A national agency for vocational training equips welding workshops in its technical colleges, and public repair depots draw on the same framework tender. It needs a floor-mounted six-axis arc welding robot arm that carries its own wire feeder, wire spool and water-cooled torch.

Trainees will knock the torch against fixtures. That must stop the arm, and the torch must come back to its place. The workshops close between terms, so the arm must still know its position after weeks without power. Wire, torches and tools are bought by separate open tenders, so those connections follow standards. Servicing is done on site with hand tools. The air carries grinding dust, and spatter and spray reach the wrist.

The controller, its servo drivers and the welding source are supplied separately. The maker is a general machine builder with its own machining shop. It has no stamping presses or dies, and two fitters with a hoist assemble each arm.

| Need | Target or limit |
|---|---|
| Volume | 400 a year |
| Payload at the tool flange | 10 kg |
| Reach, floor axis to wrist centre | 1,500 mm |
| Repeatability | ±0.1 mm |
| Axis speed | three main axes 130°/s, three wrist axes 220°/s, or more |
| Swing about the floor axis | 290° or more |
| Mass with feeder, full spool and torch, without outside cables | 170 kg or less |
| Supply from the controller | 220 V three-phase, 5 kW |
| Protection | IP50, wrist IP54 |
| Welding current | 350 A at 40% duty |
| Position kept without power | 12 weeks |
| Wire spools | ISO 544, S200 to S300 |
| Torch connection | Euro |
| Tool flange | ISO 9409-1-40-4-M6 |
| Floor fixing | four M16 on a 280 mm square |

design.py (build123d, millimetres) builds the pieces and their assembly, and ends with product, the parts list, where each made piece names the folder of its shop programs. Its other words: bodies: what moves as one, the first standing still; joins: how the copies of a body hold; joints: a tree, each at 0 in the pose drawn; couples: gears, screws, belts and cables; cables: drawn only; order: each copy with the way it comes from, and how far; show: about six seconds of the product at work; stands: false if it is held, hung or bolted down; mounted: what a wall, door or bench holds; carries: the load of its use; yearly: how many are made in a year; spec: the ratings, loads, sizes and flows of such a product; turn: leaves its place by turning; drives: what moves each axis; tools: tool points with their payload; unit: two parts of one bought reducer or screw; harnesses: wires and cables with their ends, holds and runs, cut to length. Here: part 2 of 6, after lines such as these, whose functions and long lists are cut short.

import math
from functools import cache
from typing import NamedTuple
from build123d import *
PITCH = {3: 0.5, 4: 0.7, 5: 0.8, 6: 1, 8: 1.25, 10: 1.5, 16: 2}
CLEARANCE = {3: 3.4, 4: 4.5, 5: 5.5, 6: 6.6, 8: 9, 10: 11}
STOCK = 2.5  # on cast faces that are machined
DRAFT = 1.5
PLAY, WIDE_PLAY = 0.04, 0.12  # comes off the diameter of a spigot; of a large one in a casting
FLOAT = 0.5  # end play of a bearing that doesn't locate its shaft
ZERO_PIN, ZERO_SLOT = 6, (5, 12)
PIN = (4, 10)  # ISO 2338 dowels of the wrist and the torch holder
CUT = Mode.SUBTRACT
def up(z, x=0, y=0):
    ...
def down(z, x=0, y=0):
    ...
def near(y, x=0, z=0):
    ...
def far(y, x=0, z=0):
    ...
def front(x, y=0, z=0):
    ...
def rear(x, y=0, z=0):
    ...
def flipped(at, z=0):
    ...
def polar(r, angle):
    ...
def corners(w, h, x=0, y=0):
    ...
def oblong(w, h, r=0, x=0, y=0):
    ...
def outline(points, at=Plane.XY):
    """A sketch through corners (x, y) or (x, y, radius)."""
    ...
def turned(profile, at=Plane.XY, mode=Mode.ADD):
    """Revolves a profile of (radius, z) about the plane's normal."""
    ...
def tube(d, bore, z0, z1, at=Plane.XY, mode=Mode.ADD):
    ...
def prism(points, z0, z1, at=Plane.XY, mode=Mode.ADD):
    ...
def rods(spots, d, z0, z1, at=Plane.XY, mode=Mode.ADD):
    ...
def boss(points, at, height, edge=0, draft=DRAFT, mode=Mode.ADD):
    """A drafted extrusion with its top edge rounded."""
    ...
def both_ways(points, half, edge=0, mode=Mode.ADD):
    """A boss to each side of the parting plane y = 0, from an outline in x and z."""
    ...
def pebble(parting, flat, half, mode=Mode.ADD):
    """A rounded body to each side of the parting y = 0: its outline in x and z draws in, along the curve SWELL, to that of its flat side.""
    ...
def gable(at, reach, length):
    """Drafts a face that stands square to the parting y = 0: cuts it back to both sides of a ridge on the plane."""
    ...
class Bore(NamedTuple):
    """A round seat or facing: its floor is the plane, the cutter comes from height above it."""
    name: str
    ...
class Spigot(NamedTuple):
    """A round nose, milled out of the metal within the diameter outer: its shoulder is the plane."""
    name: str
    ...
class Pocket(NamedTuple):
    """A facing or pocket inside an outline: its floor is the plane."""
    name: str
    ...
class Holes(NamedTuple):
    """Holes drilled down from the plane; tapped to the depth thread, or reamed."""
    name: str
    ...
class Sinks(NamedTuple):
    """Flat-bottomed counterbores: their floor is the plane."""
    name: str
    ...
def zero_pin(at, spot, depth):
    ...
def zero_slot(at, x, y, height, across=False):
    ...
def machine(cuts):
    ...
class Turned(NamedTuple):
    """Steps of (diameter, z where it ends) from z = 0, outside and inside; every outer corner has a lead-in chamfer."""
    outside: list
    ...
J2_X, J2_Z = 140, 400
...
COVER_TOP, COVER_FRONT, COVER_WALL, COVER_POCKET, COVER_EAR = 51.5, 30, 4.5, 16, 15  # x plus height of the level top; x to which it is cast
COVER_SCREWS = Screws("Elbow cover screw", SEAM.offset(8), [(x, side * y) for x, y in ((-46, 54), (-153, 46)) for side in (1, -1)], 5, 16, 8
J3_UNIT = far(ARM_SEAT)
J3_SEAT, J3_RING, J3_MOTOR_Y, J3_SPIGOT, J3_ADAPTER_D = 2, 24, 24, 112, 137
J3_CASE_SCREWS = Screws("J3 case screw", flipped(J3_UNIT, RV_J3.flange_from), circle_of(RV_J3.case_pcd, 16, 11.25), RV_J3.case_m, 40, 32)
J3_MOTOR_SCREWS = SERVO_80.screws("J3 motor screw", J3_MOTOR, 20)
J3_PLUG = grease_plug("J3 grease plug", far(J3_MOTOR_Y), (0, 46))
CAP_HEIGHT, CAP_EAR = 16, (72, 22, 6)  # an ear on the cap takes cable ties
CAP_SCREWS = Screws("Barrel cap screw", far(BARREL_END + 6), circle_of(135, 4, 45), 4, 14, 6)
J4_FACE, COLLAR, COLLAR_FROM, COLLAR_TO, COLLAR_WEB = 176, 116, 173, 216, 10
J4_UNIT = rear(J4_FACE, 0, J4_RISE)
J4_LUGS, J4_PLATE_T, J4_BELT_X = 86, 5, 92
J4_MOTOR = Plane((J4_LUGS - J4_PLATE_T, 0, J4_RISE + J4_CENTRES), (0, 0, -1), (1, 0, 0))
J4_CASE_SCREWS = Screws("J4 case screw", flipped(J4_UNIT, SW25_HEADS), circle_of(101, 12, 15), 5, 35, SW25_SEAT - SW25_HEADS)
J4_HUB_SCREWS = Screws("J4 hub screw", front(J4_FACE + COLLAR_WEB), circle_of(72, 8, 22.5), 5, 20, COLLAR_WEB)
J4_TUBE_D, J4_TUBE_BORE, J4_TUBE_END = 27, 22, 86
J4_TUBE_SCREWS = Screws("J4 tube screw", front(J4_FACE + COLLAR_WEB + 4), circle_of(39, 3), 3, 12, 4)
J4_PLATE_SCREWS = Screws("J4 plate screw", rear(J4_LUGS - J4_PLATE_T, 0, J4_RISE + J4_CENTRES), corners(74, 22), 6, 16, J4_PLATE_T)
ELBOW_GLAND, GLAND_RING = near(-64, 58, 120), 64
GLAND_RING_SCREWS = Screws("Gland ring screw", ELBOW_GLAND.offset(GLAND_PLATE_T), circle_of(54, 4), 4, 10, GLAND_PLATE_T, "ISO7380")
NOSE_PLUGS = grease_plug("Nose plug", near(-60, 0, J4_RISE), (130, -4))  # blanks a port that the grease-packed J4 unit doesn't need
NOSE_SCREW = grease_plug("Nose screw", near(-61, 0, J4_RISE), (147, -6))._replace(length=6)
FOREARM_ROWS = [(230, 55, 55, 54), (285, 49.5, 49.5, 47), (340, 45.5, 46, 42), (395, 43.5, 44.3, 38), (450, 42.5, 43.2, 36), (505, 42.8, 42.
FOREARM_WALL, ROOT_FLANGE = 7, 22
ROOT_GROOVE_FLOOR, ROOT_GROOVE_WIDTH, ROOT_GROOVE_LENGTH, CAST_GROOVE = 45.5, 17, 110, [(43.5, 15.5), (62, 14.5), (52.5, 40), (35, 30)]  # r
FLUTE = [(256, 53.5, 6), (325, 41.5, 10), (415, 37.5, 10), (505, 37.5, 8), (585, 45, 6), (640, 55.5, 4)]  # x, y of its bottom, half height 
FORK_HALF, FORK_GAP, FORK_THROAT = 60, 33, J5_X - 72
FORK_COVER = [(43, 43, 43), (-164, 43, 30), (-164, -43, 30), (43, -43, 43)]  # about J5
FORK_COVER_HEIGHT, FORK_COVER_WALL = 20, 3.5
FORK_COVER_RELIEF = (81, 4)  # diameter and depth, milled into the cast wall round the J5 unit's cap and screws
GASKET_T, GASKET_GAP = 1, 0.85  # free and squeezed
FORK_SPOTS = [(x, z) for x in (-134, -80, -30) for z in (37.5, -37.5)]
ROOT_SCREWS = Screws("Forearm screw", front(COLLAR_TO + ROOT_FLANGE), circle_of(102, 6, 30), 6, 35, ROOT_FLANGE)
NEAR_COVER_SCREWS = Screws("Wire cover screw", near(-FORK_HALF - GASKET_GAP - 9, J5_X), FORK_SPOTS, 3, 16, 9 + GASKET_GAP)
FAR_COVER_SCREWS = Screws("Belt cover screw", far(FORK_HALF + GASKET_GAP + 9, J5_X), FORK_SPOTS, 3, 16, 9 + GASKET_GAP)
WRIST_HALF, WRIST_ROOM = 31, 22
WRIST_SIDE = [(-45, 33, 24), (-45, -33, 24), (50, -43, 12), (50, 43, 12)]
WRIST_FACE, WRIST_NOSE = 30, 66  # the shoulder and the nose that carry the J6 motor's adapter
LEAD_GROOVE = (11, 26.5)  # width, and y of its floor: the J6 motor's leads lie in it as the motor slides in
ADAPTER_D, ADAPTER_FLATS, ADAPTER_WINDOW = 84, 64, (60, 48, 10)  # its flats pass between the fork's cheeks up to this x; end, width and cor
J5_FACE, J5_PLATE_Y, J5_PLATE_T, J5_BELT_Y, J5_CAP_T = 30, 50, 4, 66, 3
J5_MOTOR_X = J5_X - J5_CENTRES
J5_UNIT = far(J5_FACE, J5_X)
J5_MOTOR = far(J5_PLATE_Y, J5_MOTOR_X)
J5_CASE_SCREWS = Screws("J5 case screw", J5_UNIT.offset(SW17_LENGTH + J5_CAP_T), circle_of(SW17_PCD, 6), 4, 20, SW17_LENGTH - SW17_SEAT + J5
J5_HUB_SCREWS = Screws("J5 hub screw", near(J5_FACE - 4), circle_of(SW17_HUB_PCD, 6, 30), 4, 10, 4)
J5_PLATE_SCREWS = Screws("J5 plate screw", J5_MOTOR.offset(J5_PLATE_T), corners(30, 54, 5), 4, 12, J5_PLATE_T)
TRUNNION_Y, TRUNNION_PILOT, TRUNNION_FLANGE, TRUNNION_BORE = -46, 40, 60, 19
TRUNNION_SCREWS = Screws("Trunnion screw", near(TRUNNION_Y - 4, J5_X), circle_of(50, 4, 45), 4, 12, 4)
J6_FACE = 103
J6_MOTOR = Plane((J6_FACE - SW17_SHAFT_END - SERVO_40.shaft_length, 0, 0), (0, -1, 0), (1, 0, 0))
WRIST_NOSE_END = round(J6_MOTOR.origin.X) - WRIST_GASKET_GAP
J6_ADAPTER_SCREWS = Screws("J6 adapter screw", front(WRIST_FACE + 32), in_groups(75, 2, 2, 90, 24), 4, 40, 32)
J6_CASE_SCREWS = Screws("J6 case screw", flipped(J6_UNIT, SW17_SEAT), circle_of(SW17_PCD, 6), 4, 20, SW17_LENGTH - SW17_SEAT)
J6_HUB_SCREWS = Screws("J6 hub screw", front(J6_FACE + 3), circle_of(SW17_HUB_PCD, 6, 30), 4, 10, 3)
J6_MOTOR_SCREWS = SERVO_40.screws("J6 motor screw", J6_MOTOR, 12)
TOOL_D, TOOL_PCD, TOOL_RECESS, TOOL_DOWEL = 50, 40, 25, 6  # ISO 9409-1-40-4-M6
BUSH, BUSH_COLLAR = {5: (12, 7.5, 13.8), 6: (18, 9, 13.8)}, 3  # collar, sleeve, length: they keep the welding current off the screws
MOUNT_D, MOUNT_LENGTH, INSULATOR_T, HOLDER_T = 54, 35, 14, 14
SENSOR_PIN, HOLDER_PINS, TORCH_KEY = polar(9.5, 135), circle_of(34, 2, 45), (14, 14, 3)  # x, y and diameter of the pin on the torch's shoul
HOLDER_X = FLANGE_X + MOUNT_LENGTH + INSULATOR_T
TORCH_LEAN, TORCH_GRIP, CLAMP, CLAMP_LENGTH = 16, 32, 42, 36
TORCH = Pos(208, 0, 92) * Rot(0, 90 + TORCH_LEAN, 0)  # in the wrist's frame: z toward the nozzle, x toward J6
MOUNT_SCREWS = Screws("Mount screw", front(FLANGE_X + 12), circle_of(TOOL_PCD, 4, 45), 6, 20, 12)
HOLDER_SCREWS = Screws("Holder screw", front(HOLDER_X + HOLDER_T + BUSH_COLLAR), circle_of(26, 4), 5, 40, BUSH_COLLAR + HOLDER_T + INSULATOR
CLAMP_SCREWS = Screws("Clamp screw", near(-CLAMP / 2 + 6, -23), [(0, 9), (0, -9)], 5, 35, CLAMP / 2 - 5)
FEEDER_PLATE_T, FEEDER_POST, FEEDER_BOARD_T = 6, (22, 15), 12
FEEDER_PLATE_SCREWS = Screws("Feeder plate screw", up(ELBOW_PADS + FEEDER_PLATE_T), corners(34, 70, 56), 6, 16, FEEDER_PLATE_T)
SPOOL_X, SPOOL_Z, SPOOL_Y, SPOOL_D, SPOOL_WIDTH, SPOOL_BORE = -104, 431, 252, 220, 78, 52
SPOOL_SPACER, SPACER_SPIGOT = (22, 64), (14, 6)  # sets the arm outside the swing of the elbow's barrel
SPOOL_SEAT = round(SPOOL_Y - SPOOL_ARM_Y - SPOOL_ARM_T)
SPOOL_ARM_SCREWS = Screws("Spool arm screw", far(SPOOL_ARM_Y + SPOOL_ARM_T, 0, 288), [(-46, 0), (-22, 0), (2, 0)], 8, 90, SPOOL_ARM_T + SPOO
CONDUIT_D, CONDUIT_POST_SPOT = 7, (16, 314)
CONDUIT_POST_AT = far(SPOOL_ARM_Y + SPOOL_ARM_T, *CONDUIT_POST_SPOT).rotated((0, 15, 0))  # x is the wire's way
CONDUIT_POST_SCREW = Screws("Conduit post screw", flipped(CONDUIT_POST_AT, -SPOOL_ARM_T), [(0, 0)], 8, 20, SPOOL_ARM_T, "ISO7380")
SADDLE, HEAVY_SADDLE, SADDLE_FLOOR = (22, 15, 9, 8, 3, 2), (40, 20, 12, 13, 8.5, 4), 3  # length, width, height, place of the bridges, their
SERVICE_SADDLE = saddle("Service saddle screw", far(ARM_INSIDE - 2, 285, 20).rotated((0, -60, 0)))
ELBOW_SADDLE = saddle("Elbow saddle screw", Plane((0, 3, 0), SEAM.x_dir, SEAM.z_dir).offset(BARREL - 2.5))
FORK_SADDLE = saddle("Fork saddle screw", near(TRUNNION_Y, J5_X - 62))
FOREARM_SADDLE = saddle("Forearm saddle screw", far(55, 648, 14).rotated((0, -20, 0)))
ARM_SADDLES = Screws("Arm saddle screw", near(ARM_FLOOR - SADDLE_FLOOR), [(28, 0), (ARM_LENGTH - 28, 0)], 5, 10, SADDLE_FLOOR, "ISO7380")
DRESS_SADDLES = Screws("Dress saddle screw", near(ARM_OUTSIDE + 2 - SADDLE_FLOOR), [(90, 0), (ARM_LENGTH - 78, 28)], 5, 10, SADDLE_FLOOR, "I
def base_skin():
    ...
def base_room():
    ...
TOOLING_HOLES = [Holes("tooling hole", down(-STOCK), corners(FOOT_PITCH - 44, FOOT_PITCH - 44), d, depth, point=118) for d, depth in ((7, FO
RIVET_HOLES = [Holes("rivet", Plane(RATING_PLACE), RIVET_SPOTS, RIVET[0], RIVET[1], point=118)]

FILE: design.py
BASE_CUTS = [
    Pocket("sole", down(0), oblong(440, 400, 25, -20), 6),
    Pocket("cover recess", down(BASE_RECESS), oblong(*BASE_COVER), BASE_RECESS, cored=True),
    BASE_COVER_SCREWS.tapped(),
    Bore("ceiling", down(BASE_CEILING), 134, STOCK + 0.5, 60),
    BASE_EARTH.tapped(),
    Bore("top face", up(BASE_TOP), 200, STOCK + 0.5, 60),
    Bore("carrier seat", up(J1_FACE), RV_J1.hub, 3, 60, 3),
    Bore("cable way", up(BASE_CEILING - 1), BASE_BORE, 19, 60),
    J1_HUB_SCREWS.clear_from_behind(),
    Pocket("post top", up(POST_TOP), oblong(92, 130, 12, -158), STOCK + 0.5),
    LID_SCREWS.tapped(),
    zero_pin(up(POST_TOP), J1_ZERO, 12),
    Holes("grease way", up(J1_FACE), RV_J1.drain, 5, J1_FACE - BASE_DRAIN.at.origin.Z + 1),
    Holes("spare cable way", up(POST_TOP, -168), [(0, 0)], 22, POST_TOP - BOX_HEIGHT + BOX_WALL + 1),
    Sinks("foot seat", up(FOOT_HEIGHT), corners(FOOT_PITCH, FOOT_PITCH), 36, 4),
    Holes("foot hole", down(0), corners(FOOT_PITCH, FOOT_PITCH), FOOT_HOLE, FOOT_HEIGHT + 3),
    Pocket("panel face", PANEL, oblong(220, 150, 25), 2 * STOCK + 0.5),
    PANEL_SCREWS.tapped(),
    Sinks("plug seat", BASE_DRAIN.seat, BASE_DRAIN.spots, 14, 4),
    BASE_DRAIN.tapped()._replace(depth=34),
]


def cast(skin, room, cuts):
    with BuildPart() as casting:
        add(skin)
        add(room, mode=CUT)
        machine(cuts)
    return casting.part


def make_base():
    return cast(base_skin(), base_room(), TOOLING_HOLES + RIVET_HOLES + BASE_CUTS)


@cache
def turret_skin():
    low, motor, shoulder = TURRET_FACE - 2 * STOCK, up(0, J1_MOTOR_X, J1_MOTOR_Y), far(0, J2_X, J2_Z)
    with BuildPart() as skin:
        turned([(0, low), (106, low), (106, 209, 4), (101, 212, 3), (100, TURRET_TOP, 12), (0, TURRET_TOP)], Plane.XY.rotated((0, 0, J1_MOTOR_ANGLE)))
        gable(up(TURRET_TOP - 0.1), 110, 110)
        turned([(0, 204), (30, 204), (44, 212, 6), (44, TURRET_TOP - 2, 5), (38, TURRET_TOP + 2, 3), (38, 270, 4), (46, 277), (0, 277)], motor)
        prism(oblong(DECK, DECK + STOCK, 10, 0, STOCK / 2), 276, MOTOR_DECK + STOCK, motor)
        boss(TURRET_WALL, near(0), -WALL_Y, 3)
        turned([(0, -7), (J2_BARREL - 0.2, -7), (J2_BARREL, 0), (J2_BARREL - 0.8, 34, 14), (80, J2_MOTOR_Y + STOCK), (0, J2_MOTOR_Y + STOCK)], shoulder)
        rim = Plane(near(0, J2_X, J2_Z).location * Rot(0, 0, RIM_FROM) * Plane.XZ.location)
        revolve(outline([(80, 0), (J2_RIM + 1, 0), (J2_RIM, 6 - WALL_Y, 3), (80, 6 - WALL_Y)], rim), Axis((J2_X, 0, J2_Z), (0, -1, 0)), RIM_TO - RIM_FROM)
        for points, depth in ((NECK_BOX, NECK_BOX_Y), (CABLE_HOOD, CABLE_HOOD_Y)):
            boss([(x, -z, *r) for x, z, *r in points], far(0), depth, 3)
        both_ways([(J1_ZERO[0] - 11, low), (-95, low), (-95, 210), (J1_ZERO[0] - 11, 210, 6)], 12)  # lug of the J1 zero pin
        both_ways([(95, low), (172, low), (172, 210, 6), (95, 210)], 17)  # nose that carries the J1 stop
        both_ways([(92, 208), (158, 208), (170, 232, 3), (92, 238)], 13)
        for at, way in zip(BUFFERS, (1, -1)):  # a pad behind each J2 buffer, and a bracket under it
            wall, under = at.offset(BUFFER_Y - WALL_Y - 1), STOCK - BUFFER[1] / 2
            boss(oblong(BUFFER[0] + 4, BUFFER[1] + 4, 3), wall, 8 + STOCK)
            boss([(-18 * way, -38 if way > 0 else -22, 2), (18 * way, -22 if way > 0 else -38, 2), (18 * way, under), (-18 * way, under)], wall, 8 + BUFFER[2])
        boss(oblong(30, 18, 3, -36, 199), near(-80), 28, 2)  # zero mark
        boss(oblong(38, 210 - low, 3, 88, -(210 + low) / 2), far(10), 79, 2, 1.1)  # lug of the tooling holes
        turned([(0, 0), (10, 0), (9, 19), (0, 19)], TURRET_PLUGS.seat.offset(-17))
        gable(down(low + 0.5), 120, 180)
    return skin.part


@cache
def turret_room():
    with BuildPart() as room:
        turned([(0, TURRET_FACE - 2 * STOCK), (74, TURRET_FACE - 2 * STOCK), (72, TURRET_CEILING - STOCK, 3), (0, TURRET_CEILING - STOCK)])
        turned([(0, WALL_Y - 6), (RV_J2.flange / 2 - 2, WALL_Y - 6), (RV_J2.flange / 2 - 3, -7), (RV_J2.body / 2 - 4, -7), (69, 28, 12), (0, 28)], far(0, J2_X, J2_Z))
        prism(CABLE_ROOM, -CABLE_ROOM_Y, -WALL_Y + 0.5, near(0))  # the cables' way out of J1
        prism(oblong(30, 44, 0, 35, 288), -CABLE_ROOM_Y, 2, near(0))
        prism(NECK_ROOM, NECK_WALL - NECK_BOX_Y, 2, near(0))
    return room.part


TURRET_CUTS = [
    Pocket("underside", down(TURRET_FACE), oblong(360, 250, 25, 15), 2 * STOCK + 0.5),
    Bore("J1 case seat", down(TURRET_FACE + 8 + RV_J1.lead), RV_J1.body, 8 + RV_J1.lead, 140, 8 + RV_J1.lead),  # its spigot enters before bearing and seal do
    Bore("gear room ceiling", down(TURRET_CEILING), 90, STOCK + 0.5),
    Bore("sleeve bearing seat", down(TURRET_CEILING + 7 + FLOAT), BEARING_6810[1], 7 + FLOAT, 0, 7 + FLOAT),  # H7: the outer ring slides in
    Bore("tube seal seat", down(TURRET_CEILING + 15), TUBE_SEAL[1], 8 - FLOAT, 0, 8 - FLOAT),
    Bore("liner seat", down(LINER_TOP), LINER_D, 3, 0, 3),
    Bore("cable way", down(LINER_TOP + 9), 34, 9),
    zero_pin(down(TURRET_FACE), J1_ZERO, 21),
    TURRET_TOOLING,
    J1_CASE_SCREWS.tapped(),
    J1_STOP_SCREW.tapped(),
    Pocket("motor deck", up(MOTOR_DECK, J1_MOTOR_X, J1_MOTOR_Y), oblong(SERVO_110.frame + 11, SERVO_110.frame + 11, 10, -5, 5), STOCK + 0.5),
    Bore("J1 motor seat", flipped(J1_MOTOR, 6), SERVO_110.pilot, 6, 0, 6),
    Bore("pinion seal seat", up(PINION_SEAL_Z, J1_MOTOR_X, J1_MOTOR_Y), PINION_SEAL[1], 34, 0, 34),
    Bore("pinion room", up(PINION_Z - 2, J1_MOTOR_X, J1_MOTOR_Y), 48, 42),
    J1_MOTOR_SCREWS.tapped(),
    Bore("J2 flange recess", flipped(J2_UNIT, RV_J2.flange_to), RV_J2.flange + 2, 52, 0),
    Bore("J2 case seat", flipped(J2_UNIT, RV_J2.length + 1), RV_J2.body, 9, 134, 9),
    J2_CASE_SCREWS.tapped(),
    Pocket("gland plate seat", TURRET_GLAND, oblong(GLAND_PLATE[0] + 4, GLAND_PLATE[1] + 4, 10), 8),
    GLAND_PLATE_SCREWS.tapped(),
    *(Pocket("buffer seat", at, oblong(BUFFER[0] + 12, BUFFER[1] + 6, 5, 0, 3), BUFFER[2]) for at in BUFFERS),
    BUFFER_SCREWS.tapped(),
    zero_pin(near(WALL_Y), round_j2(*J2_ZERO), 1 - WALL_Y),
    Bore("plug seat", TURRET_PLUGS.seat, 20, 4),
    TURRET_PLUGS.tapped()._replace(depth=36),
    Bore("J2 motor face", flipped(J2_MOTOR), 180, STOCK + 0.5),
    Bore("J2 motor seat", flipped(J2_MOTOR, 6), SERVO_110.pilot, 6, 0, 6),
    Bore("J2 seal seat", far(J2_SEAL_Y, J2_X, J2_Z), INPUT_SEAL[1], 10, 0, 10),
    Bore("J2 gear way", far(26, J2_X, J2_Z), 34, 8),
    J2_MOTOR_SCREWS.tapped(),
    J2_PLUGS.tapped()._replace(depth=28),
    Holes("grommet", GROMMETS[1], [(0, 0)], GROMMET[0], NECK_WALL + 1),
    Pocket("spool arm seat", far(J1_MOTOR_Y + DECK / 2, J1_MOTOR_X, 289), oblong(140, 44, 11), STOCK + 0.5),
    Sinks("spacer's spigot", SPOOL_ARM_SCREWS.seat, SPOOL_ARM_SCREWS.spots, SPACER_SPIGOT[0], SPACER_SPIGOT[1]),
    SPOOL_ARM_SCREWS.tapped(),
]
TURRET_JIG_HOLES = [Holes("grommet", GROMMETS[0], [(0, 0)], GROMMET[0], NECK_WALL + 3, point=118)]


def make_turret():
    return cast(turret_skin(), turret_room(), TURRET_CUTS + TURRET_JIG_HOLES)


def arm_outline(y, r2, r3, waist):
    """Two hubs joined by two hollow arcs that touch them."""
    reach = lambda big, r: math.sqrt((big + r) ** 2 - (big + waist) ** 2)
    low, high = 100, 100000
    for _ in range(60):
        big = (low + high) / 2
        low, high = (big, high) if reach(big, r2) + reach(big, r3) < ARM_LENGTH else (low, big)
    x = reach(big, r2)
    a = (x * r2 / (big + r2), (big + waist) * r2 / (big + r2))
    b = (ARM_LENGTH + (x - ARM_LENGTH) * r3 / (big + r3), (big + waist) * r3 / (big + r3))
    with BuildSketch(near(y)) as sketch:
        with BuildLine():
            ThreePointArc(a, (-r2, 0), (a[0], -a[1]))
            ThreePointArc((a[0], -a[1]), (x, -waist), (b[0], -b[1]))
            ThreePointArc((b[0], -b[1]), (ARM_LENGTH + r3, 0), b)
            ThreePointArc(b, (x, waist), a)
        make_face()
    return sketch.sketch


@cache
def lower_arm_skin():
    with BuildPart() as skin:
        for half in ARM_LAYERS:
            loft([arm_outline(*layer) for layer in half])
        for side, height in ((far(ARM_PARTING), ARM_INSIDE - ARM_PARTING), (near(ARM_PARTING), 18)):  # ear of the forward peg
            boss([(50, -34), (PEG_RADIUS + 19, -19, 18), (PEG_RADIUS + 19, 19, 18), (50, 34)], Plane(side.location * Rot(0, 0, -side.z_dir.Y * PEG_ANGLES[1])), height, 2)
    return skin.part


@cache
def lower_arm_room():
    with BuildPart() as room:
        loft([outline(oblong(y1 - y0, 2 * half, r, (y0 + y1) / 2), front(x)) for x, y0, y1, half, r in ARM_ROOM])
        for x, r in zip((0, ARM_LENGTH), ARM_DISH):
            depth = ARM_FLOOR - ARM_OUTSIDE
            turned([(0, STOCK), (r - 1, STOCK, 3), (r + 1, depth - 3), (r + 4, depth + 1), (0, depth + 1)], near(ARM_FLOOR, x).rotated((0, 90, 0)))
        rods([*J3_STOP_SCREWS.spots, J3_PEG_SPOT], 32, -28, 0, J3_STOP_SCREWS.seat, CUT)
    return room.part


LOWER_ARM_CUTS = [
    Bore("J2 carrier seat", far(ARM_SEAT), RV_J2.hub, 3, 0, 3),
    Bore("J3 carrier seat", far(ARM_SEAT, ARM_LENGTH), RV_J3.hub, 3, 0, 3),
    J2_HUB_SCREWS.clear_from_behind(),
    J3_HUB_SCREWS.clear_from_behind(),
    *(Bore("peg seat", PEG_AT.shift_origin(PEG_AT.from_local_coords(spot)), PEG[0], PEG_SEAT, 0, PEG_SEAT) for spot in PEG_SCREWS.spots),
    PEG_SCREWS.tapped(),
    *(Bore("buffer seat", far(ARM_INSIDE - 2, x, -z), STOP_SLEEVE[0] + 2, 2.5) for x, z in J3_STOP_SCREWS.spots),
    J3_STOP_SCREWS.tapped(31),
    zero_pin(far(ARM_INSIDE), polar(J2_ZERO[0], 90 + LEAN - J2_ZERO[1]), 10),
    Bore("saddle seat", SERVICE_SADDLE.seat, 28, 2.5),
    SERVICE_SADDLE.tapped(9),
    Bore("J2 screw face", near(ARM_FLOOR), 2 * ARM_DISH[0] - 5, STOCK + 3),
    Bore("J3 screw face", near(ARM_FLOOR, ARM_LENGTH), 2 * ARM_DISH[1] - 10, STOCK + 1),
    ARM_SADDLES.tapped(),
    ARM_EARTH.tapped(),
    ARM_DRAINS.tapped()._replace(depth=ARM_SEAT - ARM_FLOOR + 1),
    *(Bore("saddle seat", near(ARM_OUTSIDE + 2, *spot), 46, 2.5) for spot in DRESS_SADDLES.spots),
    DRESS_SADDLES.tapped(9),
]
ARM_JIG_HOLES = [ARM_PLUGS.tapped(20)._replace(depth=46, point=118), Holes("tooling hole", far(ARM_INSIDE), [(x, -z) for x, z in ARM_PLUGS.spots], ZERO_PIN, 46, reamed=True, point=118)]


def make_lower_arm():
    return cast(lower_arm_skin(), lower_arm_room(), ARM_JIG_HOLES + LOWER_ARM_CUTS)


def behind_seam(stock):
    """Takes off what lies under the elbow's cover."""
    x, z = SEAM_X - stock, SEAM_Z + stock * (math.sqrt(2) - 1)
    prism([(x, z), (x, z + 80), (x - 220, z + 80), (x - 220, z - 150), (x - 150, z - 150)], -80, 80, near(0), CUT)


J3_ZERO_SPOT = polar(J3_ZERO[0], LEAN - 90 + J3_ZERO[1])


@cache
def elbow_skin():
    with BuildPart() as skin:
        pebble(ELBOW_SIDE, ELBOW_FLAT, ELBOW_HALF)
        for spot in COVER_SCREWS.spots[:2]:
            turned([(0, -26), (COVER_EAR / 2, -13, 12), (COVER_EAR / 2, 10), (0, 10)], Plane(SEAM.location * Pos(*spot) * Rot(0, 0, -math.copysign(90, spot[1]))))
        behind_seam(STOCK)
        neck, step = BARREL - MOUTH_STEP[0], BARREL_MOUTH + MOUTH_STEP[1]
        turned([(0, BARREL_MOUTH - STOCK), (neck, BARREL_MOUTH - STOCK), (neck + 0.3, step, 1), (BARREL - 2.5, step, 1), (BARREL, 0), (BARREL - 7, BARREL_END + STOCK), (0, BARREL_END + STOCK)], far(0).rotated((0, 90, 0)))
        turned([(0, 96), (NOSE - 20, 96), (NOSE, 128, 40), (NOSE, NOSE_END + STOCK), (0, NOSE_END + STOCK)], front(0, 0, J4_RISE).rotated((-90, 0, 0)))
        turned([(0, -12), (44, -12), (37, STOCK), (0, STOCK)], ELBOW_GLAND)
        for x in sorted({x for x, _ in FEEDER_PLATE_SCREWS.spots}):  # a rib with round ends under each pair of the feeder plate's screws
            prism([(x - 11, 0), (x - 10, -45, 9.5), (x + 10, -45, 9.5), (x + 11, 0), (x + 10, 45, 9.5), (x - 10, 45, 9.5)], ELBOW_PADS - 26, ELBOW_PADS + STOCK + 1)
        gable(up(ELBOW_PADS + STOCK + 1), 50, 100)
        turned([(0, 0), (8, 0), (6.5, STOCK - BARREL_MOUTH), (0, STOCK - BARREL_MOUTH)], near(0, *J3_ZERO_SPOT))
        notch = STOP_NOTCH / 2 - STOCK
        turned([(0, STOCK), (notch - 0.6, STOCK, 3), (notch, STOP_NOTCH_DEPTH), (0, STOP_NOTCH_DEPTH)], STOP_NOTCH_AT, CUT)
        boss(oblong(12, 20, 3, 6 - BARREL), Plane(far(0).location * Rot(0, 0, -12)), 96, 2, 1.1)  # pad for a label
    return skin.part


@cache
def elbow_room():
    with BuildPart() as room:
        pebble(ELBOW_ROOM, ELBOW_ROOM_FLAT, ELBOW_HALF - ELBOW_WALL)
        tube(2 * BARREL - 1, 0, -70, J3_RING, far(0).rotated((0, 90, 0)), CUT)  # wall round the J3 reducer
        rods(COVER_SCREWS.spots, 17, -22, 10, SEAM, CUT)
        backing = STOP_NOTCH / 2 + ELBOW_WALL  # the wall behind the stop notch
        turned([(0, -ELBOW_WALL), (backing, -ELBOW_WALL, 3), (backing + 1, STOP_NOTCH_DEPTH), (0, STOP_NOTCH_DEPTH)], STOP_NOTCH_AT, CUT)
        for side in (1, -1):
            prism(oblong(30, 40, 4, side * 44), 0, 40, front(J4_LUGS - STOCK, 0, J4_RISE + J4_CENTRES), CUT)  # lugs of the J4 motor plate
        mouth, ring = J3_ADAPTER_D / 2 - 2, J3_SPIGOT / 2 - STOCK
        turned([(0, BARREL_MOUTH - STOCK), (mouth, BARREL_MOUTH - STOCK), (mouth, J3_SEAT - STOCK), (ring, J3_SEAT - STOCK), (ring, J3_RING + 1), (BARREL - 9, J3_RING + 1),
                (BARREL - 13, BARREL_END - 26), (BARREL_ROOM - 2, BARREL_END - 18), (BARREL_ROOM - 2, BARREL_END + STOCK), (0, BARREL_END + STOCK)], far(0).rotated((0, 90, 0)))
        seat, pilot, flange = J4_FACE - SW25_SEAT + STOCK, SW25_PILOT / 2 - STOCK, SW25_FLANGE / 2 - 2
        turned([(0, 110), (pilot, 110), (pilot, seat), (flange, seat), (flange, NOSE_END + STOCK), (0, NOSE_END + STOCK)], front(0, 0, J4_RISE))
    return room.part

ELBOW_CUTS = [
    Bore("barrel end", far(BARREL_END), 164, STOCK + 0.5, 120),
    CAP_SCREWS.tapped(),
    zero_slot(far(NOSE - STOCK, NOSE_END, J4_RISE), -2, 0, 3),
    Bore("barrel mouth", near(BARREL_MOUTH), 166, STOCK + 0.5, 130),
    Bore("J3 flange recess", near(J3_SEAT), J3_ADAPTER_D + 2, J3_SEAT - BARREL_MOUTH, 104),
    Bore("J3 adapter seat", near(J3_RING + 2), J3_SPIGOT, 24, 102, 24),
    Bore("gland face", ELBOW_GLAND, 84, STOCK + 0.5),
    Bore("gland way", ELBOW_GLAND.offset(-14), 38, 14),
    GLAND_RING_SCREWS.tapped()._replace(depth=15),
    Sinks("plug seat", NOSE_PLUGS.seat, NOSE_PLUGS.spots, 14, 3),
    NOSE_PLUGS.tapped()._replace(depth=26),
    Sinks("screw seat", NOSE_SCREW.seat, NOSE_SCREW.spots, 11, 1.5),
    NOSE_SCREW.tapped(),
    zero_pin(near(BARREL_MOUTH), J3_ZERO_SPOT, 10),
    Bore("stop notch", STOP_NOTCH_AT, STOP_NOTCH, STOP_NOTCH_DEPTH),
    Bore("nose face", front(NOSE_END, 0, J4_RISE), 132, STOCK + 0.5, 100),
    Bore("J4 flange recess", flipped(J4_UNIT, SW25_SEAT), SW25_FLANGE + 1, 35, 66),
    Bore("J4 pilot seat", front(118, 0, J4_RISE), SW25_PILOT, 20, 64, 20),
    J4_CASE_SCREWS.tapped(),
    Pocket("feeder pads", up(ELBOW_PADS), oblong(90, 124, 11, 54), 2 * STOCK + 0.5),
    FEEDER_PLATE_SCREWS.tapped(),
    Pocket("cover step", rear(SEAM_X, 0, SEAM_Z + 25), oblong(150, 50, 11), STOCK + 1),
    Pocket("motor lugs", rear(J4_LUGS, 0, J4_RISE + J4_CENTRES), oblong(94, 46, 10), STOCK + 0.5),
    J4_PLATE_SCREWS.tapped(),
    Pocket("cover face", SEAM, oblong(176, 150, 11, -88), STOCK + 0.5),
    COVER_SCREWS.tapped(),
    Bore("saddle seat", ELBOW_SADDLE.at.offset(-SADDLE_FLOOR), 34, 3),
    ELBOW_SADDLE.tapped(),
]
ELBOW_JIG_HOLES = [J3_CASE_SCREWS.tapped()]  # deep in the barrel: a long drill and a pulley tap, through a jig in the adapter's seat


def make_elbow():
    return cast(elbow_skin(), elbow_room(), ELBOW_CUTS + ELBOW_JIG_HOLES)


def cover_shell(wall):
    """The cover's tray and dome, so far inside its skin."""
    for layers in (COVER_TRAY, COVER_DOME):
        low, high, sections = layers[0][0], layers[-1][0], []
        for h, back, half, heel, toe in layers:
            rise = ((h - low) / (high - low)) ** 3
            inset = wall * (1 - 0.7 * rise)
            ahead = COVER_TOP - h - (layers[0][2] - half) ** 2 / 80 - 1.4 * inset - (layers is COVER_TRAY) * h / 12
            sections.append(outline([(x, side * (half - inset), r - inset) for side in (1, -1) for x, r in ((ahead, toe), (back + inset, heel))[::side]], up(h - wall * rise)))
        for part in (sections[:2], sections[1:]) if layers is COVER_TRAY else [sections]:  # the tray's skirt is straight
            loft(part)
    prism([(COVER_FRONT - wall, -5), (COVER_FRONT - wall - 1, 30), (80, 30), (80, -5)], -70, 70, near(0), CUT)


@cache
def elbow_cover_skin():
    with BuildPart() as skin:
        cover_shell(0)
        for x, y in COVER_SCREWS.spots[:2]:
            turned([(0, -STOCK), (COVER_EAR / 2, -STOCK), (COVER_EAR / 2 - 0.4, COVER_SCREWS.grip + 2), (0, COVER_SCREWS.grip + 2)], up(0, x, y))
    return skin.part


@cache
def elbow_cover_room():
    with BuildPart() as room:
        cover_shell(COVER_WALL)
        for x, y in COVER_SCREWS.spots:
            turned([(0, -5), (COVER_POCKET / 2 + 3, -5), (COVER_POCKET / 2 + 5, 55), (0, 55)], up(0, x, y), CUT)
    return room.part


ELBOW_COVER_CUTS = [
    Pocket("rim", down(0), oblong(250, 150, 25, -56), 6),
    COVER_SCREWS.seen_from(SEAM.location).sunk(44, COVER_POCKET),
    COVER_SCREWS.seen_from(SEAM.location).clear(),
    Pocket("front edge", Plane(SEAM.location.inverse() * front(SEAM_X - 0.5, 0, SEAM_Z + 18).location), oblong(150, 64, 11), 40),
]


def make_elbow_cover():
    return cast(elbow_cover_skin(), elbow_cover_room(), ELBOW_COVER_CUTS)


def forearm_section(x, wide, high, r):
    """Rounded, with a ridge on the parting line above and below."""
    low = high - wide * math.tan(math.radians(DRAFT))
    r = min(r, low - 0.5)
    return outline([(0, high), (-wide, low, r), (-wide, -low, r), (0, -high), (wide, -low, r), (wide, low, r)], front(x))


@cache
def forearm_skin():
    x, wide, high, r = FOREARM_ROWS[-1]
    low = high - wide * math.tan(math.radians(DRAFT))
    with BuildPart() as skin:
        loft([forearm_section(*row) for row in FOREARM_ROWS])
        for side in (1, -1):
            loft([outline([(side * y, 0), (side * (y + 9), 3 * half), (side * (y + 9), -3 * half)], front(at)) for at, y, half in FLUTE], mode=CUT)
        extrude(forearm_section(x, wide, high, r), J5_X - x, dir=(1, 0, 0))
        revolve(outline([(0, high), (-wide, low, r), (-wide, 0), (wide, 0), (wide, low, r)], front(J5_X)), Axis((J5_X, 0, 0), (0, 1, 0)), 180)
        for side in (near(-40, J5_X), far(40, J5_X)):
            boss(fork_cover_inside(0.3), side, FORK_HALF + STOCK - 40, draft=1)
        turned([(0, COLLAR_TO - 4), (57.5, COLLAR_TO - 4), (57.5, COLLAR_TO + ROOT_FLANGE - 4, 8), (44, COLLAR_TO + 52), (0, COLLAR_TO + 52)], front(0).rotated((45, 0, 0)))
        gable(rear(COLLAR_TO - 3.5), 62, 62)
        for a, b in corners(2, 2):  # grooves of the four screws that don't lie on the parting
            prism([(a * y, b * z) for y, z in CAST_GROOVE], ROOT_FLANGE + STOCK, ROOT_FLANGE + ROOT_GROOVE_LENGTH, front(COLLAR_TO), CUT)
    return skin.part


@cache
def forearm_room():
    with BuildPart() as room:
        rows = [(COLLAR_TO - 4, 36, 36, 34), (FOREARM_ROWS[1][0], 36, 36, 34), *((x, w - FOREARM_WALL - 4, min(h - FOREARM_WALL, 39), max(r - 11, 10)) for x, w, h, r in FOREARM_ROWS[2:-1]), (655, 46, 36, 12)]
        loft([forearm_section(*row) for row in rows], ruled=True)
        prism(oblong(86, 62, 6, -7), 640, FORK_THROAT - FOREARM_WALL, front(0))  # room of the J5 motor
        prism(oblong(80, 54, 10, J5_MOTOR_X + 14), 40, FORK_HALF + STOCK, near(0))
        prism(oblong(150, 2 * FORK_GAP, 8, FORK_THROAT + 75), -60, 60)
    return room.part


FOREARM_CUTS = [
    Pocket("belt cover face", far(FORK_HALF, J5_X), oblong(240, 110, 25, -60), 4),
    Bore("J5 flange recess", J5_UNIT.offset(SW17_SEAT), SW17_FLANGE + 0.5, 10),
    Bore("J5 case seat", far(FORK_GAP - 1, J5_X), SW17_BODY, 18, 0, 18, True),
    Bore("trunnion seat", far(TRUNNION_Y - 1, J5_X), TRUNNION_PILOT, 15, bored=True),  # in line with the case seat, in its set-up
    Pocket("motor plate seat", J5_MOTOR, oblong(60, 67, 9, 5), 10),
    Pocket("motor window", J5_MOTOR.offset(-15), oblong(49, 42, 5), 15),
    J5_CASE_SCREWS.tapped(),
    J5_PLATE_SCREWS.tapped(),
    FAR_COVER_SCREWS.tapped(),
    Bore("saddle seat", FOREARM_SADDLE.seat, 30, 8),
    FOREARM_SADDLE.tapped(11),
    Pocket("wire cover face", near(-FORK_HALF, J5_X), oblong(240, 110, 25, -60), STOCK + 0.5),
    Pocket("wire channel", near(TRUNNION_Y, J5_X), [(33, 31, 31), (-110, 31, 11), (-110, -31, 11), (33, -31, 31)], 14),
    Bore("trunnion's mouth", near(TRUNNION_Y + 1, J5_X), TRUNNION_PILOT, 1, TRUNNION_PILOT - 20, 1),
    TRUNNION_SCREWS.tapped(13),
    FORK_SADDLE.tapped(13),
    NEAR_COVER_SCREWS.tapped(),
    Bore("root face", rear(COLLAR_TO), 126, 4, 66),
    Bore("root seat", rear(COLLAR_TO + 4), 90, 4, 66, 4),
    ROOT_SCREWS.clear_from_behind(),
    *(Pocket("screw seat", (far if y > 0 else near)(y - math.copysign(5.5, y), COLLAR_TO + ROOT_FLANGE, z), oblong(12, ROOT_GROOVE_WIDTH, 3, 6), 18) for y, z in ROOT_SCREWS.spots if abs(y) > 1),
    *(Pocket("screw groove", side(way * ROOT_GROOVE_FLOOR, COLLAR_TO + ROOT_FLANGE), oblong(ROOT_GROOVE_LENGTH, ROOT_GROOVE_WIDTH, 3, ROOT_GROOVE_LENGTH / 2), 13) for side, way in ((up, 1), (down, -1))),
    zero_slot(up(41.5, J5_X), 0, FORK_GAP + 2, 3, True),
]


def make_forearm():
    return cast(forearm_skin(), forearm_room(), FOREARM_CUTS)


@cache
def fork_cover_skin():
    with BuildPart() as skin:
        boss(FORK_COVER, up(-STOCK), FORK_COVER_HEIGHT + STOCK, 7)
    return skin.part


def fork_cover_inside(wall):
    return [(x - math.copysign(wall, x), z - math.copysign(wall, z), r - wall) for x, z, r in FORK_COVER]


@cache
def fork_cover_room():
    w = FORK_COVER_WALL
    with BuildPart() as room:
        boss(fork_cover_inside(w - 0.1), up(-STOCK - 1), FORK_COVER_HEIGHT + STOCK + 1 - w, 3.5)
        for x, y in FORK_SPOTS:
            turned([(0, -5), (4.8, -5), (5.6, 20), (0, 20)], up(0, x, y), CUT)
    return room.part


FORK_COVER_SCREWS = FAR_COVER_SCREWS._replace(at=up(FAR_COVER_SCREWS.grip - GASKET_GAP), name="cover screw")
FORK_COVER_CUTS = [Pocket("rim", down(0), oblong(240, 110, 25, -60), STOCK + 0.5), Bore("relief", down(FORK_COVER_RELIEF[1]), *FORK_COVER_RELIEF, 76), FORK_COVER_SCREWS.sunk(11.5), FORK_COVER_SCREWS.clear()]


def make_fork_cover():
    return cast(fork_cover_skin(), fork_cover_room(), FORK_COVER_CUTS)


@cache
def wrist_body_skin():
    with BuildPart() as skin:
        both_ways(WRIST_SIDE, WRIST_HALF, 10)
        prism(oblong(40, 100, 0, WRIST_FACE + STOCK + 21), -40, 40, near(0), CUT)
        gable(front(WRIST_FACE + STOCK + 1), 46, 46)
        tube(WRIST_NOSE + 2 * STOCK, 0, WRIST_FACE, WRIST_NOSE_END + STOCK + 1, front(0).rotated((90, 0, 0)))
        gable(front(WRIST_NOSE_END + STOCK), 46, 46)
        for cheek in (near(-WRIST_HALF), far(WRIST_HALF)):
            prism(oblong(160, 100), 0, 10, cheek, CUT)
        turned([(0, -1), (23, -1), (22, STOCK), (0, STOCK)], far(WRIST_HALF))  # pad round the J5 hub
    return skin.part


@cache
def wrist_body_room():
    with BuildPart() as room:
        prism(oblong(2 * WRIST_ROOM, 2 * WRIST_ROOM, 5), -38, WRIST_NOSE_END + STOCK, front(0))
        prism(oblong(2 * (LEAD_GROOVE[1] - WRIST_ROOM) + 4, LEAD_GROOVE[0], 2, -WRIST_ROOM + 2), 0, WRIST_NOSE_END + STOCK, front(0))
        tube(29, 0, 0, WRIST_HALF, near(0))
    return room.part


WRIST_BODY_CUTS = [
    Bore("nose's end", front(WRIST_NOSE_END), 76, STOCK + 0.5, 40),
    Spigot("nose", front(WRIST_FACE), WRIST_NOSE - PLAY, 108, WRIST_NOSE_END - WRIST_FACE),
    J6_ADAPTER_SCREWS.tapped(),
    Bore("hub pad", far(J5_FACE + 1.5), 48, STOCK),
    Bore("hub seat", far(J5_FACE), SW17_HUB, 1.5, 0, 1.5),
    J5_HUB_SCREWS.clear_from_behind(),
    *(Pocket("dowel slot", far(J5_FACE - J5_HUB_SCREWS.grip - 0.5), oblong(PIN[0] + 1.5, PIN[0] + 0.03, PIN[0] / 2, *spot), J5_HUB_SCREWS.grip + 0.5) for spot in SW17_PINS),  # the seat centres the hub, the slots take its torque
    zero_slot(far(WRIST_HALF - 10), 0, -40, 10, True),
    Bore("bearing seat", near(BEARING_6805[2] + FLOAT - WRIST_HALF), BEARING_6805[1], 7 + FLOAT, 0, 7 + FLOAT),  # H7: the outer ring floats
    Bore("wire way", near(1 - WRIST_ROOM), 34, 3),
    Bore("screw face", J5_HUB_SCREWS.at, 32, 5),
]


def make_wrist_body():
    return cast(wrist_body_skin(), wrist_body_room(), WRIST_BODY_CUTS)


@cache
def barrel_cap_skin():
    with BuildPart() as skin:
        turned([(0, -STOCK), (BARREL - 6.5, -STOCK), (BARREL - 7, CAP_HEIGHT, 8), (0, CAP_HEIGHT)])
        boss(oblong(CAP_EAR[0], CAP_EAR[1], 10, 20 - BARREL - CAP_EAR[0] / 2, -4), up(-STOCK), CAP_EAR[2] + STOCK, 1)
    return skin.part


@cache
def barrel_cap_room():
    with BuildPart() as room:
        turned([(0, -STOCK - 1), (BARREL_ROOM - 2, -STOCK - 1), (BARREL_ROOM - 5, CAP_HEIGHT - COVER_WALL, 5), (0, CAP_HEIGHT - COVER_WALL)])
    return room.part


CAP_PLACE = far(BARREL_END).location
BARREL_CAP_CUTS = [Pocket("rim", down(0), oblong(240, 180, 25, -28), STOCK + 0.5), CAP_SCREWS.seen_from(CAP_PLACE).sunk(11), CAP_SCREWS.seen_from(CAP_PLACE).clear()]


def make_barrel_cap():
    return cast(barrel_cap_skin(), barrel_cap_room(), BARREL_CAP_CUTS)


# ---------------------------------------------------------------- turned pieces
J1_TUBE_PLACE = up(J1_FACE - 4).location
J1_TUBE = Turned([(64, 4), (RV_J1.bore - PLAY, 9), (J1_TUBE_D, J1_TUBE_LENGTH)], [(J1_TUBE_BORE, J1_TUBE_LENGTH)], [J1_TUBE_SCREWS.seen_from(J1_TUBE_PLACE).clear()])


def make_j1_cable_tube():
    return J1_TUBE.build()


LINER = Turned([(J1_TUBE_BORE - 1.4, LINER_LENGTH - 3), (LINER_D + 0.08, LINER_LENGTH)], [(32, LINER_LENGTH)])


def make_j1_tube_liner():
    return LINER.build()


def tooth_gaps(teeth, width):
    """Cuts involute gaps of 20 degrees, with a tooth on +x."""
    pitch = GEAR_MODULE * teeth / 2
    base, root, tip = pitch * math.cos(math.radians(20)), pitch - 1.25 * GEAR_MODULE, pitch + GEAR_MODULE + 0.2
    involute = lambda r: math.tan(math.acos(base / r)) - math.acos(base / r)
    half = lambda r: math.degrees(math.pi / (2 * teeth) + BACKLASH / (2 * pitch) + involute(max(r, base)) - involute(pitch))
    start = max(base, root)
    with BuildSketch() as gap:
        with BuildLine():
            for side in (1, -1):
                ThreePointArc(*(polar(r, side * half(r)) for r in (start, (start + tip) / 2, tip)))
                if root < base:
                    Line(polar(root, side * half(root)), polar(base, side * half(base)))
            for r in (root, tip):
                Line(polar(r, half(r)), polar(r, -half(r)))
        make_face()
    with BuildSketch() as gaps:
        with PolarLocations(0, teeth, 180 / teeth):
            add(gap.sketch)
    extrude(gaps.sketch, width, dir=(0, 0, 1), mode=CUT)


WHEEL_TURN = J1_MOTOR_ANGLE % (360 / WHEEL_TEETH) + 180 / WHEEL_TEETH  # a gap faces the pinion
WHEEL = Turned([(GEAR_MODULE * (WHEEL_TEETH + 2), WHEEL_WIDTH)], [(WHEEL_BORE, WHEEL_WIDTH)], [WHEEL_SCREWS.seen_from(Pos(0, 0, WHEEL_Z)).clear()])
PINION_PLACE = Pos(J1_MOTOR_X, J1_MOTOR_Y, PINION_Z) * Rot(0, 0, J1_MOTOR_ANGLE + 180)
PINION_FLOOR = MOTOR_DECK - SERVO_110.shaft_length - PINION_Z
PINION = Turned([(GEAR_MODULE * (PINION_TEETH + 2), PINION_WIDTH), (PINION_NECK, 34), (PINION_SHANK, PINION_LENGTH)], [(11, 8), (CLEARANCE[6], PINION_FLOOR), (SERVO_110.shaft, PINION_LENGTH)])


def make_centre_wheel():
    with BuildPart() as wheel:
        add(WHEEL.build())
        tooth_gaps(WHEEL_TEETH, WHEEL_WIDTH)
    return wheel.part


def keyway(z0, z1):
    top = SERVO_110.shaft / 2 + KEYWAY_RISE
    prism(oblong(top, KEY_WIDTH, 0, top / 2), z0, z1, mode=CUT)


def make_pinion():
    with BuildPart() as pinion:
        add(PINION.build())
        tooth_gaps(PINION_TEETH, PINION_WIDTH)
        keyway(PINION_FLOOR, PINION_LENGTH)
        tube(KEYWAY_RELIEF[0], 0, PINION_FLOOR, PINION_FLOOR + KEYWAY_RELIEF[1], mode=CUT)
    return pinion.part


def set_screw_hole(hub, shaft, z):
    wall = (hub - shaft) / 2
    return Holes("set screw", front(hub / 2, 0, z), [(0, 0)], 4, wall + 3.5, wall + 2)


def pulley(blank, teeth, z0):
    r = pulley_radius(teeth)
    groove = outline(oblong(4, GROOVE, GROOVE / 2, r - GROOVE_DEPTH + 2))
    with BuildPart() as piece:
        add(blank.build())
        with BuildSketch(up(z0)):
            with PolarLocations(0, teeth):
                add(groove)
        extrude(amount=PULLEY_WIDTH, dir=(0, 0, 1), mode=CUT)
    return piece.part


TEETH_END = PULLEY_RIM + PULLEY_WIDTH
J4_MOTOR_PULLEY = Turned([(47, PULLEY_RIM), (2 * pulley_radius(J4_TEETH[0]), TEETH_END), (26, 18)], [(SERVO_60.shaft, 18)], [set_screw_hole(26, SERVO_60.shaft, 14)])
J4_PULLEY = Turned([(2 * pulley_radius(J4_TEETH[1]), PULLEY_WIDTH), (66, TEETH_END), (50, 27)], [(31, 11), (SW25_SHAFT, 27)], [set_screw_hole(50, SW25_SHAFT, 19)])
J5_MOTOR_PULLEY = Turned([(20, 9), (49, 9 + PULLEY_RIM), (2 * pulley_radius(J5_TEETH[0]), 9 + TEETH_END)], [(SERVO_40.shaft, 9 + TEETH_END)], [set_screw_hole(20, SERVO_40.shaft, 4.5)])
# J5's input shaft runs in two bearings in the cap, and the pulley reaches back over the outer one, on which the belt pulls
J5_BEARINGS = [SW17_LENGTH + SPACER_688[2] + k * (BEARING_688[2] + SPACER_688[2]) for k in (0, 1)]  # from the unit's output face
J5_SHAFT_FROM, J5_PULLEY_FROM, J5_PULLEY_LENGTH, J5_PULLEY_WEB = SW17_SHAFT_END + 0.3, J5_BELT_Y - 1 - J5_FACE, 10.5, 4
J5_SHAFT_STEPS = [(SERVO_40.shaft - 0.02, J5_BEARINGS[0] - 0.5), (BEARING_688[0] + 0.006, J5_BEARINGS[1] + BEARING_688[2]), (10, J5_PULLEY_FROM + J5_PULLEY_LENGTH - J5_PULLEY_WEB), (8.05, J5_PULLEY_FROM + J5_PULLEY_LENGTH)]
J5_SHAFT = Turned([(d, round(z - J5_SHAFT_FROM, 1)) for d, z in J5_SHAFT_STEPS], [(0, round(J5_SHAFT_STEPS[-1][1] - J5_SHAFT_FROM, 1))],
                  [Holes("shaft screw", down(0), [(0, 0)], 3, 9, 7.5), Pocket("flat", front(SERVO_40.shaft / 2 - FLAT), oblong(20, 20.4, 4), 1)])
J5_PULLEY = Turned([(2 * pulley_radius(J5_TEETH[1]), PULLEY_WIDTH), (63, J5_PULLEY_LENGTH)], [(30, J5_PULLEY_LENGTH - J5_PULLEY_WEB), (8, J5_PULLEY_LENGTH)])  # the case screws' heads pass its flange
J4_MOTOR_PULLEY_PLACE = J4_MOTOR.offset(J4_BELT_X - 1 - PULLEY_RIM - J4_LUGS + J4_PLATE_T).location
J4_PULLEY_PLACE = flipped(J4_UNIT, J4_FACE - J4_BELT_X + 1).location
J5_MOTOR_PULLEY_PLACE = J5_MOTOR.offset(J5_BELT_Y - 1 - PULLEY_RIM - 9 - J5_PLATE_Y).location


def make_j4_motor_pulley():
    return pulley(J4_MOTOR_PULLEY, J4_TEETH[0], PULLEY_RIM)


def make_j4_pulley():
    return pulley(J4_PULLEY, J4_TEETH[1], 0)


def make_j5_motor_pulley():
    return pulley(J5_MOTOR_PULLEY, J5_TEETH[0], 9 + PULLEY_RIM)


def make_j5_pulley():
    return pulley(J5_PULLEY, J5_TEETH[1], 0)


def make_j5_shaft():
    return J5_SHAFT.build()


J3_ADAPTER_PLACE = J3_UNIT.offset(RV_J3.flange_to).location
J3_ADAPTER = Turned([(J3_ADAPTER_D, 14), (J3_SPIGOT - WIDE_PLAY, 36)], [(RV_J3.body, 9), (98, 15), (34, 24), (INPUT_SEAL[1], 32), (SERVO_80.pilot, 36)],
                    [Holes("case screw", down(0), J3_CASE_SCREWS.spots, CLEARANCE[RV_J3.case_m], 14.5), J3_MOTOR_SCREWS.seen_from(J3_ADAPTER_PLACE).tapped(),
                     J3_PLUG.seen_from(J3_ADAPTER_PLACE).tapped()._replace(depth=22)])


def make_j3_motor_adapter():
    return J3_ADAPTER.build()


COLLAR_PLACE = front(COLLAR_FROM).location
COLLAR_BLANK = Turned([(COLLAR, COLLAR_TO - COLLAR_FROM), (90 - WIDE_PLAY, COLLAR_TO - COLLAR_FROM + 3.5)], [(SW25_HUB, J4_FACE - COLLAR_FROM), (J4_TUBE_D + 1, J4_FACE - COLLAR_FROM + COLLAR_WEB), (83, COLLAR_TO - COLLAR_FROM + 3.5)],
                      [J4_HUB_SCREWS.seen_from(COLLAR_PLACE).clear_from_behind(), ROOT_SCREWS.seen_from(COLLAR_PLACE).tapped(), J4_TUBE_SCREWS.seen_from(COLLAR_PLACE).tapped(COLLAR_WEB),
                       zero_slot(down(8), COLLAR / 2 + 4.5, 0, 8)])


def make_collar():
    return COLLAR_BLANK.build()


J4_TUBE_PLACE = flipped(J4_TUBE_SCREWS.at).location
J4_TUBE_LENGTH = J4_FACE + COLLAR_WEB + 4 - J4_TUBE_END
J4_TUBE = Turned([(47, 4), (J4_TUBE_D + 0.9, 13), (J4_TUBE_D, J4_TUBE_LENGTH)], [(J4_TUBE_BORE, J4_TUBE_LENGTH)], [J4_TUBE_SCREWS.seen_from(J4_TUBE_PLACE).clear()])


def make_j4_cable_tube():
    return J4_TUBE.build()


SW17_RECESS = 48
J5_CAP_PLACE = J5_UNIT.offset(SW17_LENGTH - 2).location
J5_CAP_FACES = [round(z - SW17_LENGTH + 2, 2) for z in (J5_BEARINGS[0] + FLANGE_688[1] + 0.05, J5_BEARINGS[1] + BEARING_688[2] - FLANGE_688[1] - 0.05)]  # between the bearings' flanges
J5_CAP = Turned([(SW17_RECESS - PLAY, 2), (78, 2 + J5_CAP_T), (27, J5_CAP_FACES[1])], [(19, J5_CAP_FACES[0]), (BEARING_688[1], J5_CAP_FACES[1])], [J5_CASE_SCREWS.seen_from(J5_CAP_PLACE).clear(J5_CAP_T)])


def make_j5_bearing_cap():
    return J5_CAP.build()


TRUNNION_PLACE = flipped(TRUNNION_SCREWS.at).location
TRUNNION = Turned([(TRUNNION_FLANGE, 4), (TRUNNION_PILOT - PLAY, 16), (28, 19), (BEARING_6805[0] + 0.01, 26)], [(TRUNNION_BORE, 26)], [TRUNNION_SCREWS.seen_from(TRUNNION_PLACE).clear()])


def make_trunnion():
    return TRUNNION.build()


J6_ADAPTER_PLACE = front(WRIST_FACE).location
MOTOR_SEAT, UNIT_SEAT = round(J6_MOTOR.origin.X) - WRIST_FACE, J6_FACE - SW17_LENGTH - WRIST_FACE
J6_ADAPTER = Turned([(ADAPTER_D, UNIT_SEAT), (SW17_RECESS - PLAY, UNIT_SEAT + 2)], [(WRIST_NOSE, MOTOR_SEAT), (SERVO_40.pilot, MOTOR_SEAT + 3), (16, UNIT_SEAT + 2)],
                    [J6_MOTOR_SCREWS.seen_from(J6_ADAPTER_PLACE).tapped(), J6_CASE_SCREWS.seen_from(J6_ADAPTER_PLACE).tapped(),
                     *(Pocket("screw groove", up(J6_ADAPTER_SCREWS.grip), oblong(8.2, 18, 4, x, y + math.copysign(5, y)), UNIT_SEAT - J6_ADAPTER_SCREWS.grip) for x, y in J6_ADAPTER_SCREWS.spots),
                     J6_ADAPTER_SCREWS.seen_from(J6_ADAPTER_PLACE).clear(),
                     Pocket("zero slot", up(UNIT_SEAT - 8), oblong(*ZERO_SLOT, 2, 0, ADAPTER_D / 2 + 4), 8),
                     *(cut for side, way in ((front, 1), (rear, -1)) for cut in (
                         Pocket("flat", side(way * WRIST_HALF), oblong(84, 60, 10, 0, ADAPTER_FLATS - WRIST_FACE - 30), ADAPTER_D / 2 - WRIST_HALF),
                         Pocket("window", side(way * (WRIST_HALF - 10)), oblong(ADAPTER_WINDOW[1], 40, ADAPTER_WINDOW[2], 0, ADAPTER_WINDOW[0] - WRIST_FACE - 20), 10)))])


def make_j6_motor_adapter():
    return J6_ADAPTER.build()


SW17_CENTRE, DOWEL_SPOT, DOWEL_LENGTH = 11, [(TOOL_PCD / 2, 0)], 16
TOOL_FLANGE_PLACE = front(J6_FACE - 3).location
TOOL_FLANGE = Turned([(SW17_CENTRE - 0.02, 3), (TOOL_D, 15)], [(0, 9), (TOOL_RECESS, 15)],
                     [J6_HUB_SCREWS.seen_from(TOOL_FLANGE_PLACE).sunk(9.5), J6_HUB_SCREWS.seen_from(TOOL_FLANGE_PLACE).clear(),
                      MOUNT_SCREWS.seen_from(TOOL_FLANGE_PLACE).tapped(12), Holes("dowel", up(15), DOWEL_SPOT, TOOL_DOWEL, 9, reamed=True), zero_slot(up(7), 0, TOOL_D / 2 + 4.5, 8, True)])  # ISO 9409-1-40-4-M6


def make_tool_flange():
    return TOOL_FLANGE.build()


INSULATOR = Turned([(11.9, 4), (MOUNT_D - 3, 4 + INSULATOR_T)], [(0, 4 + INSULATOR_T)], [Holes("holder screw", up(4 + INSULATOR_T), HOLDER_SCREWS.spots, CLEARANCE[5], INSULATOR_T + 0.5),
                    Holes("dowel", up(4 + INSULATOR_T), [SENSOR_PIN, *HOLDER_PINS], PIN[0], INSULATOR_T + 2, reamed=True)])  # no dowel reaches half way through


def make_torch_insulator():
    return INSULATOR.build()

PEG_BLANK = Turned([(PEG[0] - WIDE_PLAY, PEG[1])], [(CLEARANCE[10], PEG_SCREWS.grip), (17, PEG[1])])


def make_stop_peg():
    return PEG_BLANK.build()


FEEDER_POST_BLANK = Turned([FEEDER_POST], [(CLEARANCE[6], FEEDER_POST[1])])


def make_feeder_post():
    return FEEDER_POST_BLANK.build()


SPOOL_SPACER_BLANK = Turned([SPOOL_SPACER, (SPACER_SPIGOT[0] - PLAY, SPOOL_SPACER[1] + SPACER_SPIGOT[1] - 0.5)], [(CLEARANCE[8], SPOOL_SPACER[1] + SPACER_SPIGOT[1] - 0.5)])


def make_spool_spacer():
    return SPOOL_SPACER_BLANK.build()


CONDUIT_EYE = SPOOL_SEAT + SPOOL_WIDTH / 2
CONDUIT_POST = Turned([(20, CONDUIT_EYE + 10)], [(0, CONDUIT_EYE + 10)],
                      [Holes("conduit", front(10, 0, CONDUIT_EYE), [(0, 0)], CONDUIT_D + 0.2, 21), Holes("set screw", up(CONDUIT_EYE + 10), [(0, 0)], 4, 10, 8),
                       CONDUIT_POST_SCREW.seen_from(CONDUIT_POST_AT.location).tapped()])  # its set screw grips the ferrule of the wire conduit


def make_conduit_post():
    return CONDUIT_POST.build()


# ---------------------------------------------------------------- milled piece
def in_torch(x, z, r=0):
    p = (TORCH.inverse() * Pos(x, 0, z)).position
    return p.X, p.Z, r


HOLDER_SIDE = [(-30, -CLAMP_LENGTH / 2, 3), (22, -CLAMP_LENGTH / 2, 3), (32, -9, 10), in_torch(HOLDER_X, 30, 10), in_torch(HOLDER_X, -22, 3), in_torch(HOLDER_X + HOLDER_T, -22, 3), in_torch(HOLDER_X + HOLDER_T, 26, 10),
               (32, 9, 10), (22, CLAMP_LENGTH / 2, 3), (-30, CLAMP_LENGTH / 2, 3)]
CLAMP_SLIT = 2
HOLDER_CUTS = [CLAMP_SCREWS.sunk(6.5), CLAMP_SCREWS.clear(CLAMP / 2 - 7), CLAMP_SCREWS.tapped(CLAMP / 2 - 1),
               Bore("torch seat", down(CLAMP_LENGTH / 2 + 0.5), TORCH_GRIP, CLAMP_LENGTH + 0.5, 0, CLAMP_LENGTH + 0.5),
               Holes("torch key", down(-CLAMP_LENGTH / 2), [(TORCH_KEY[0], -TORCH_KEY[1])], TORCH_KEY[2], 7, reamed=True),
               Holes("dowel", HOLDER_SCREWS.seen_from(TORCH).at.offset(-BUSH_COLLAR), HOLDER_PINS, PIN[0], HOLDER_T + 2, reamed=True),
               Holes("bush", HOLDER_SCREWS.seen_from(TORCH).at.offset(-BUSH_COLLAR), HOLDER_SCREWS.spots, BUSH[5][1], HOLDER_T + 0.5)]


def make_torch_holder():
    with BuildPart() as holder:
        prism(HOLDER_SIDE, -CLAMP / 2, CLAMP / 2, near(0))
        machine(HOLDER_CUTS)
        prism(oblong(40, CLAMP_SLIT, 0, -20), -CLAMP_LENGTH, CLAMP_LENGTH, mode=CUT)
    return holder.part


# ---------------------------------------------------------------- sheet pieces
def tapped_through(name, at, spots, m, thickness):
    return Holes(name, at, spots, m, thickness + 4 * PITCH[m], thickness + 2 * PITCH[m])
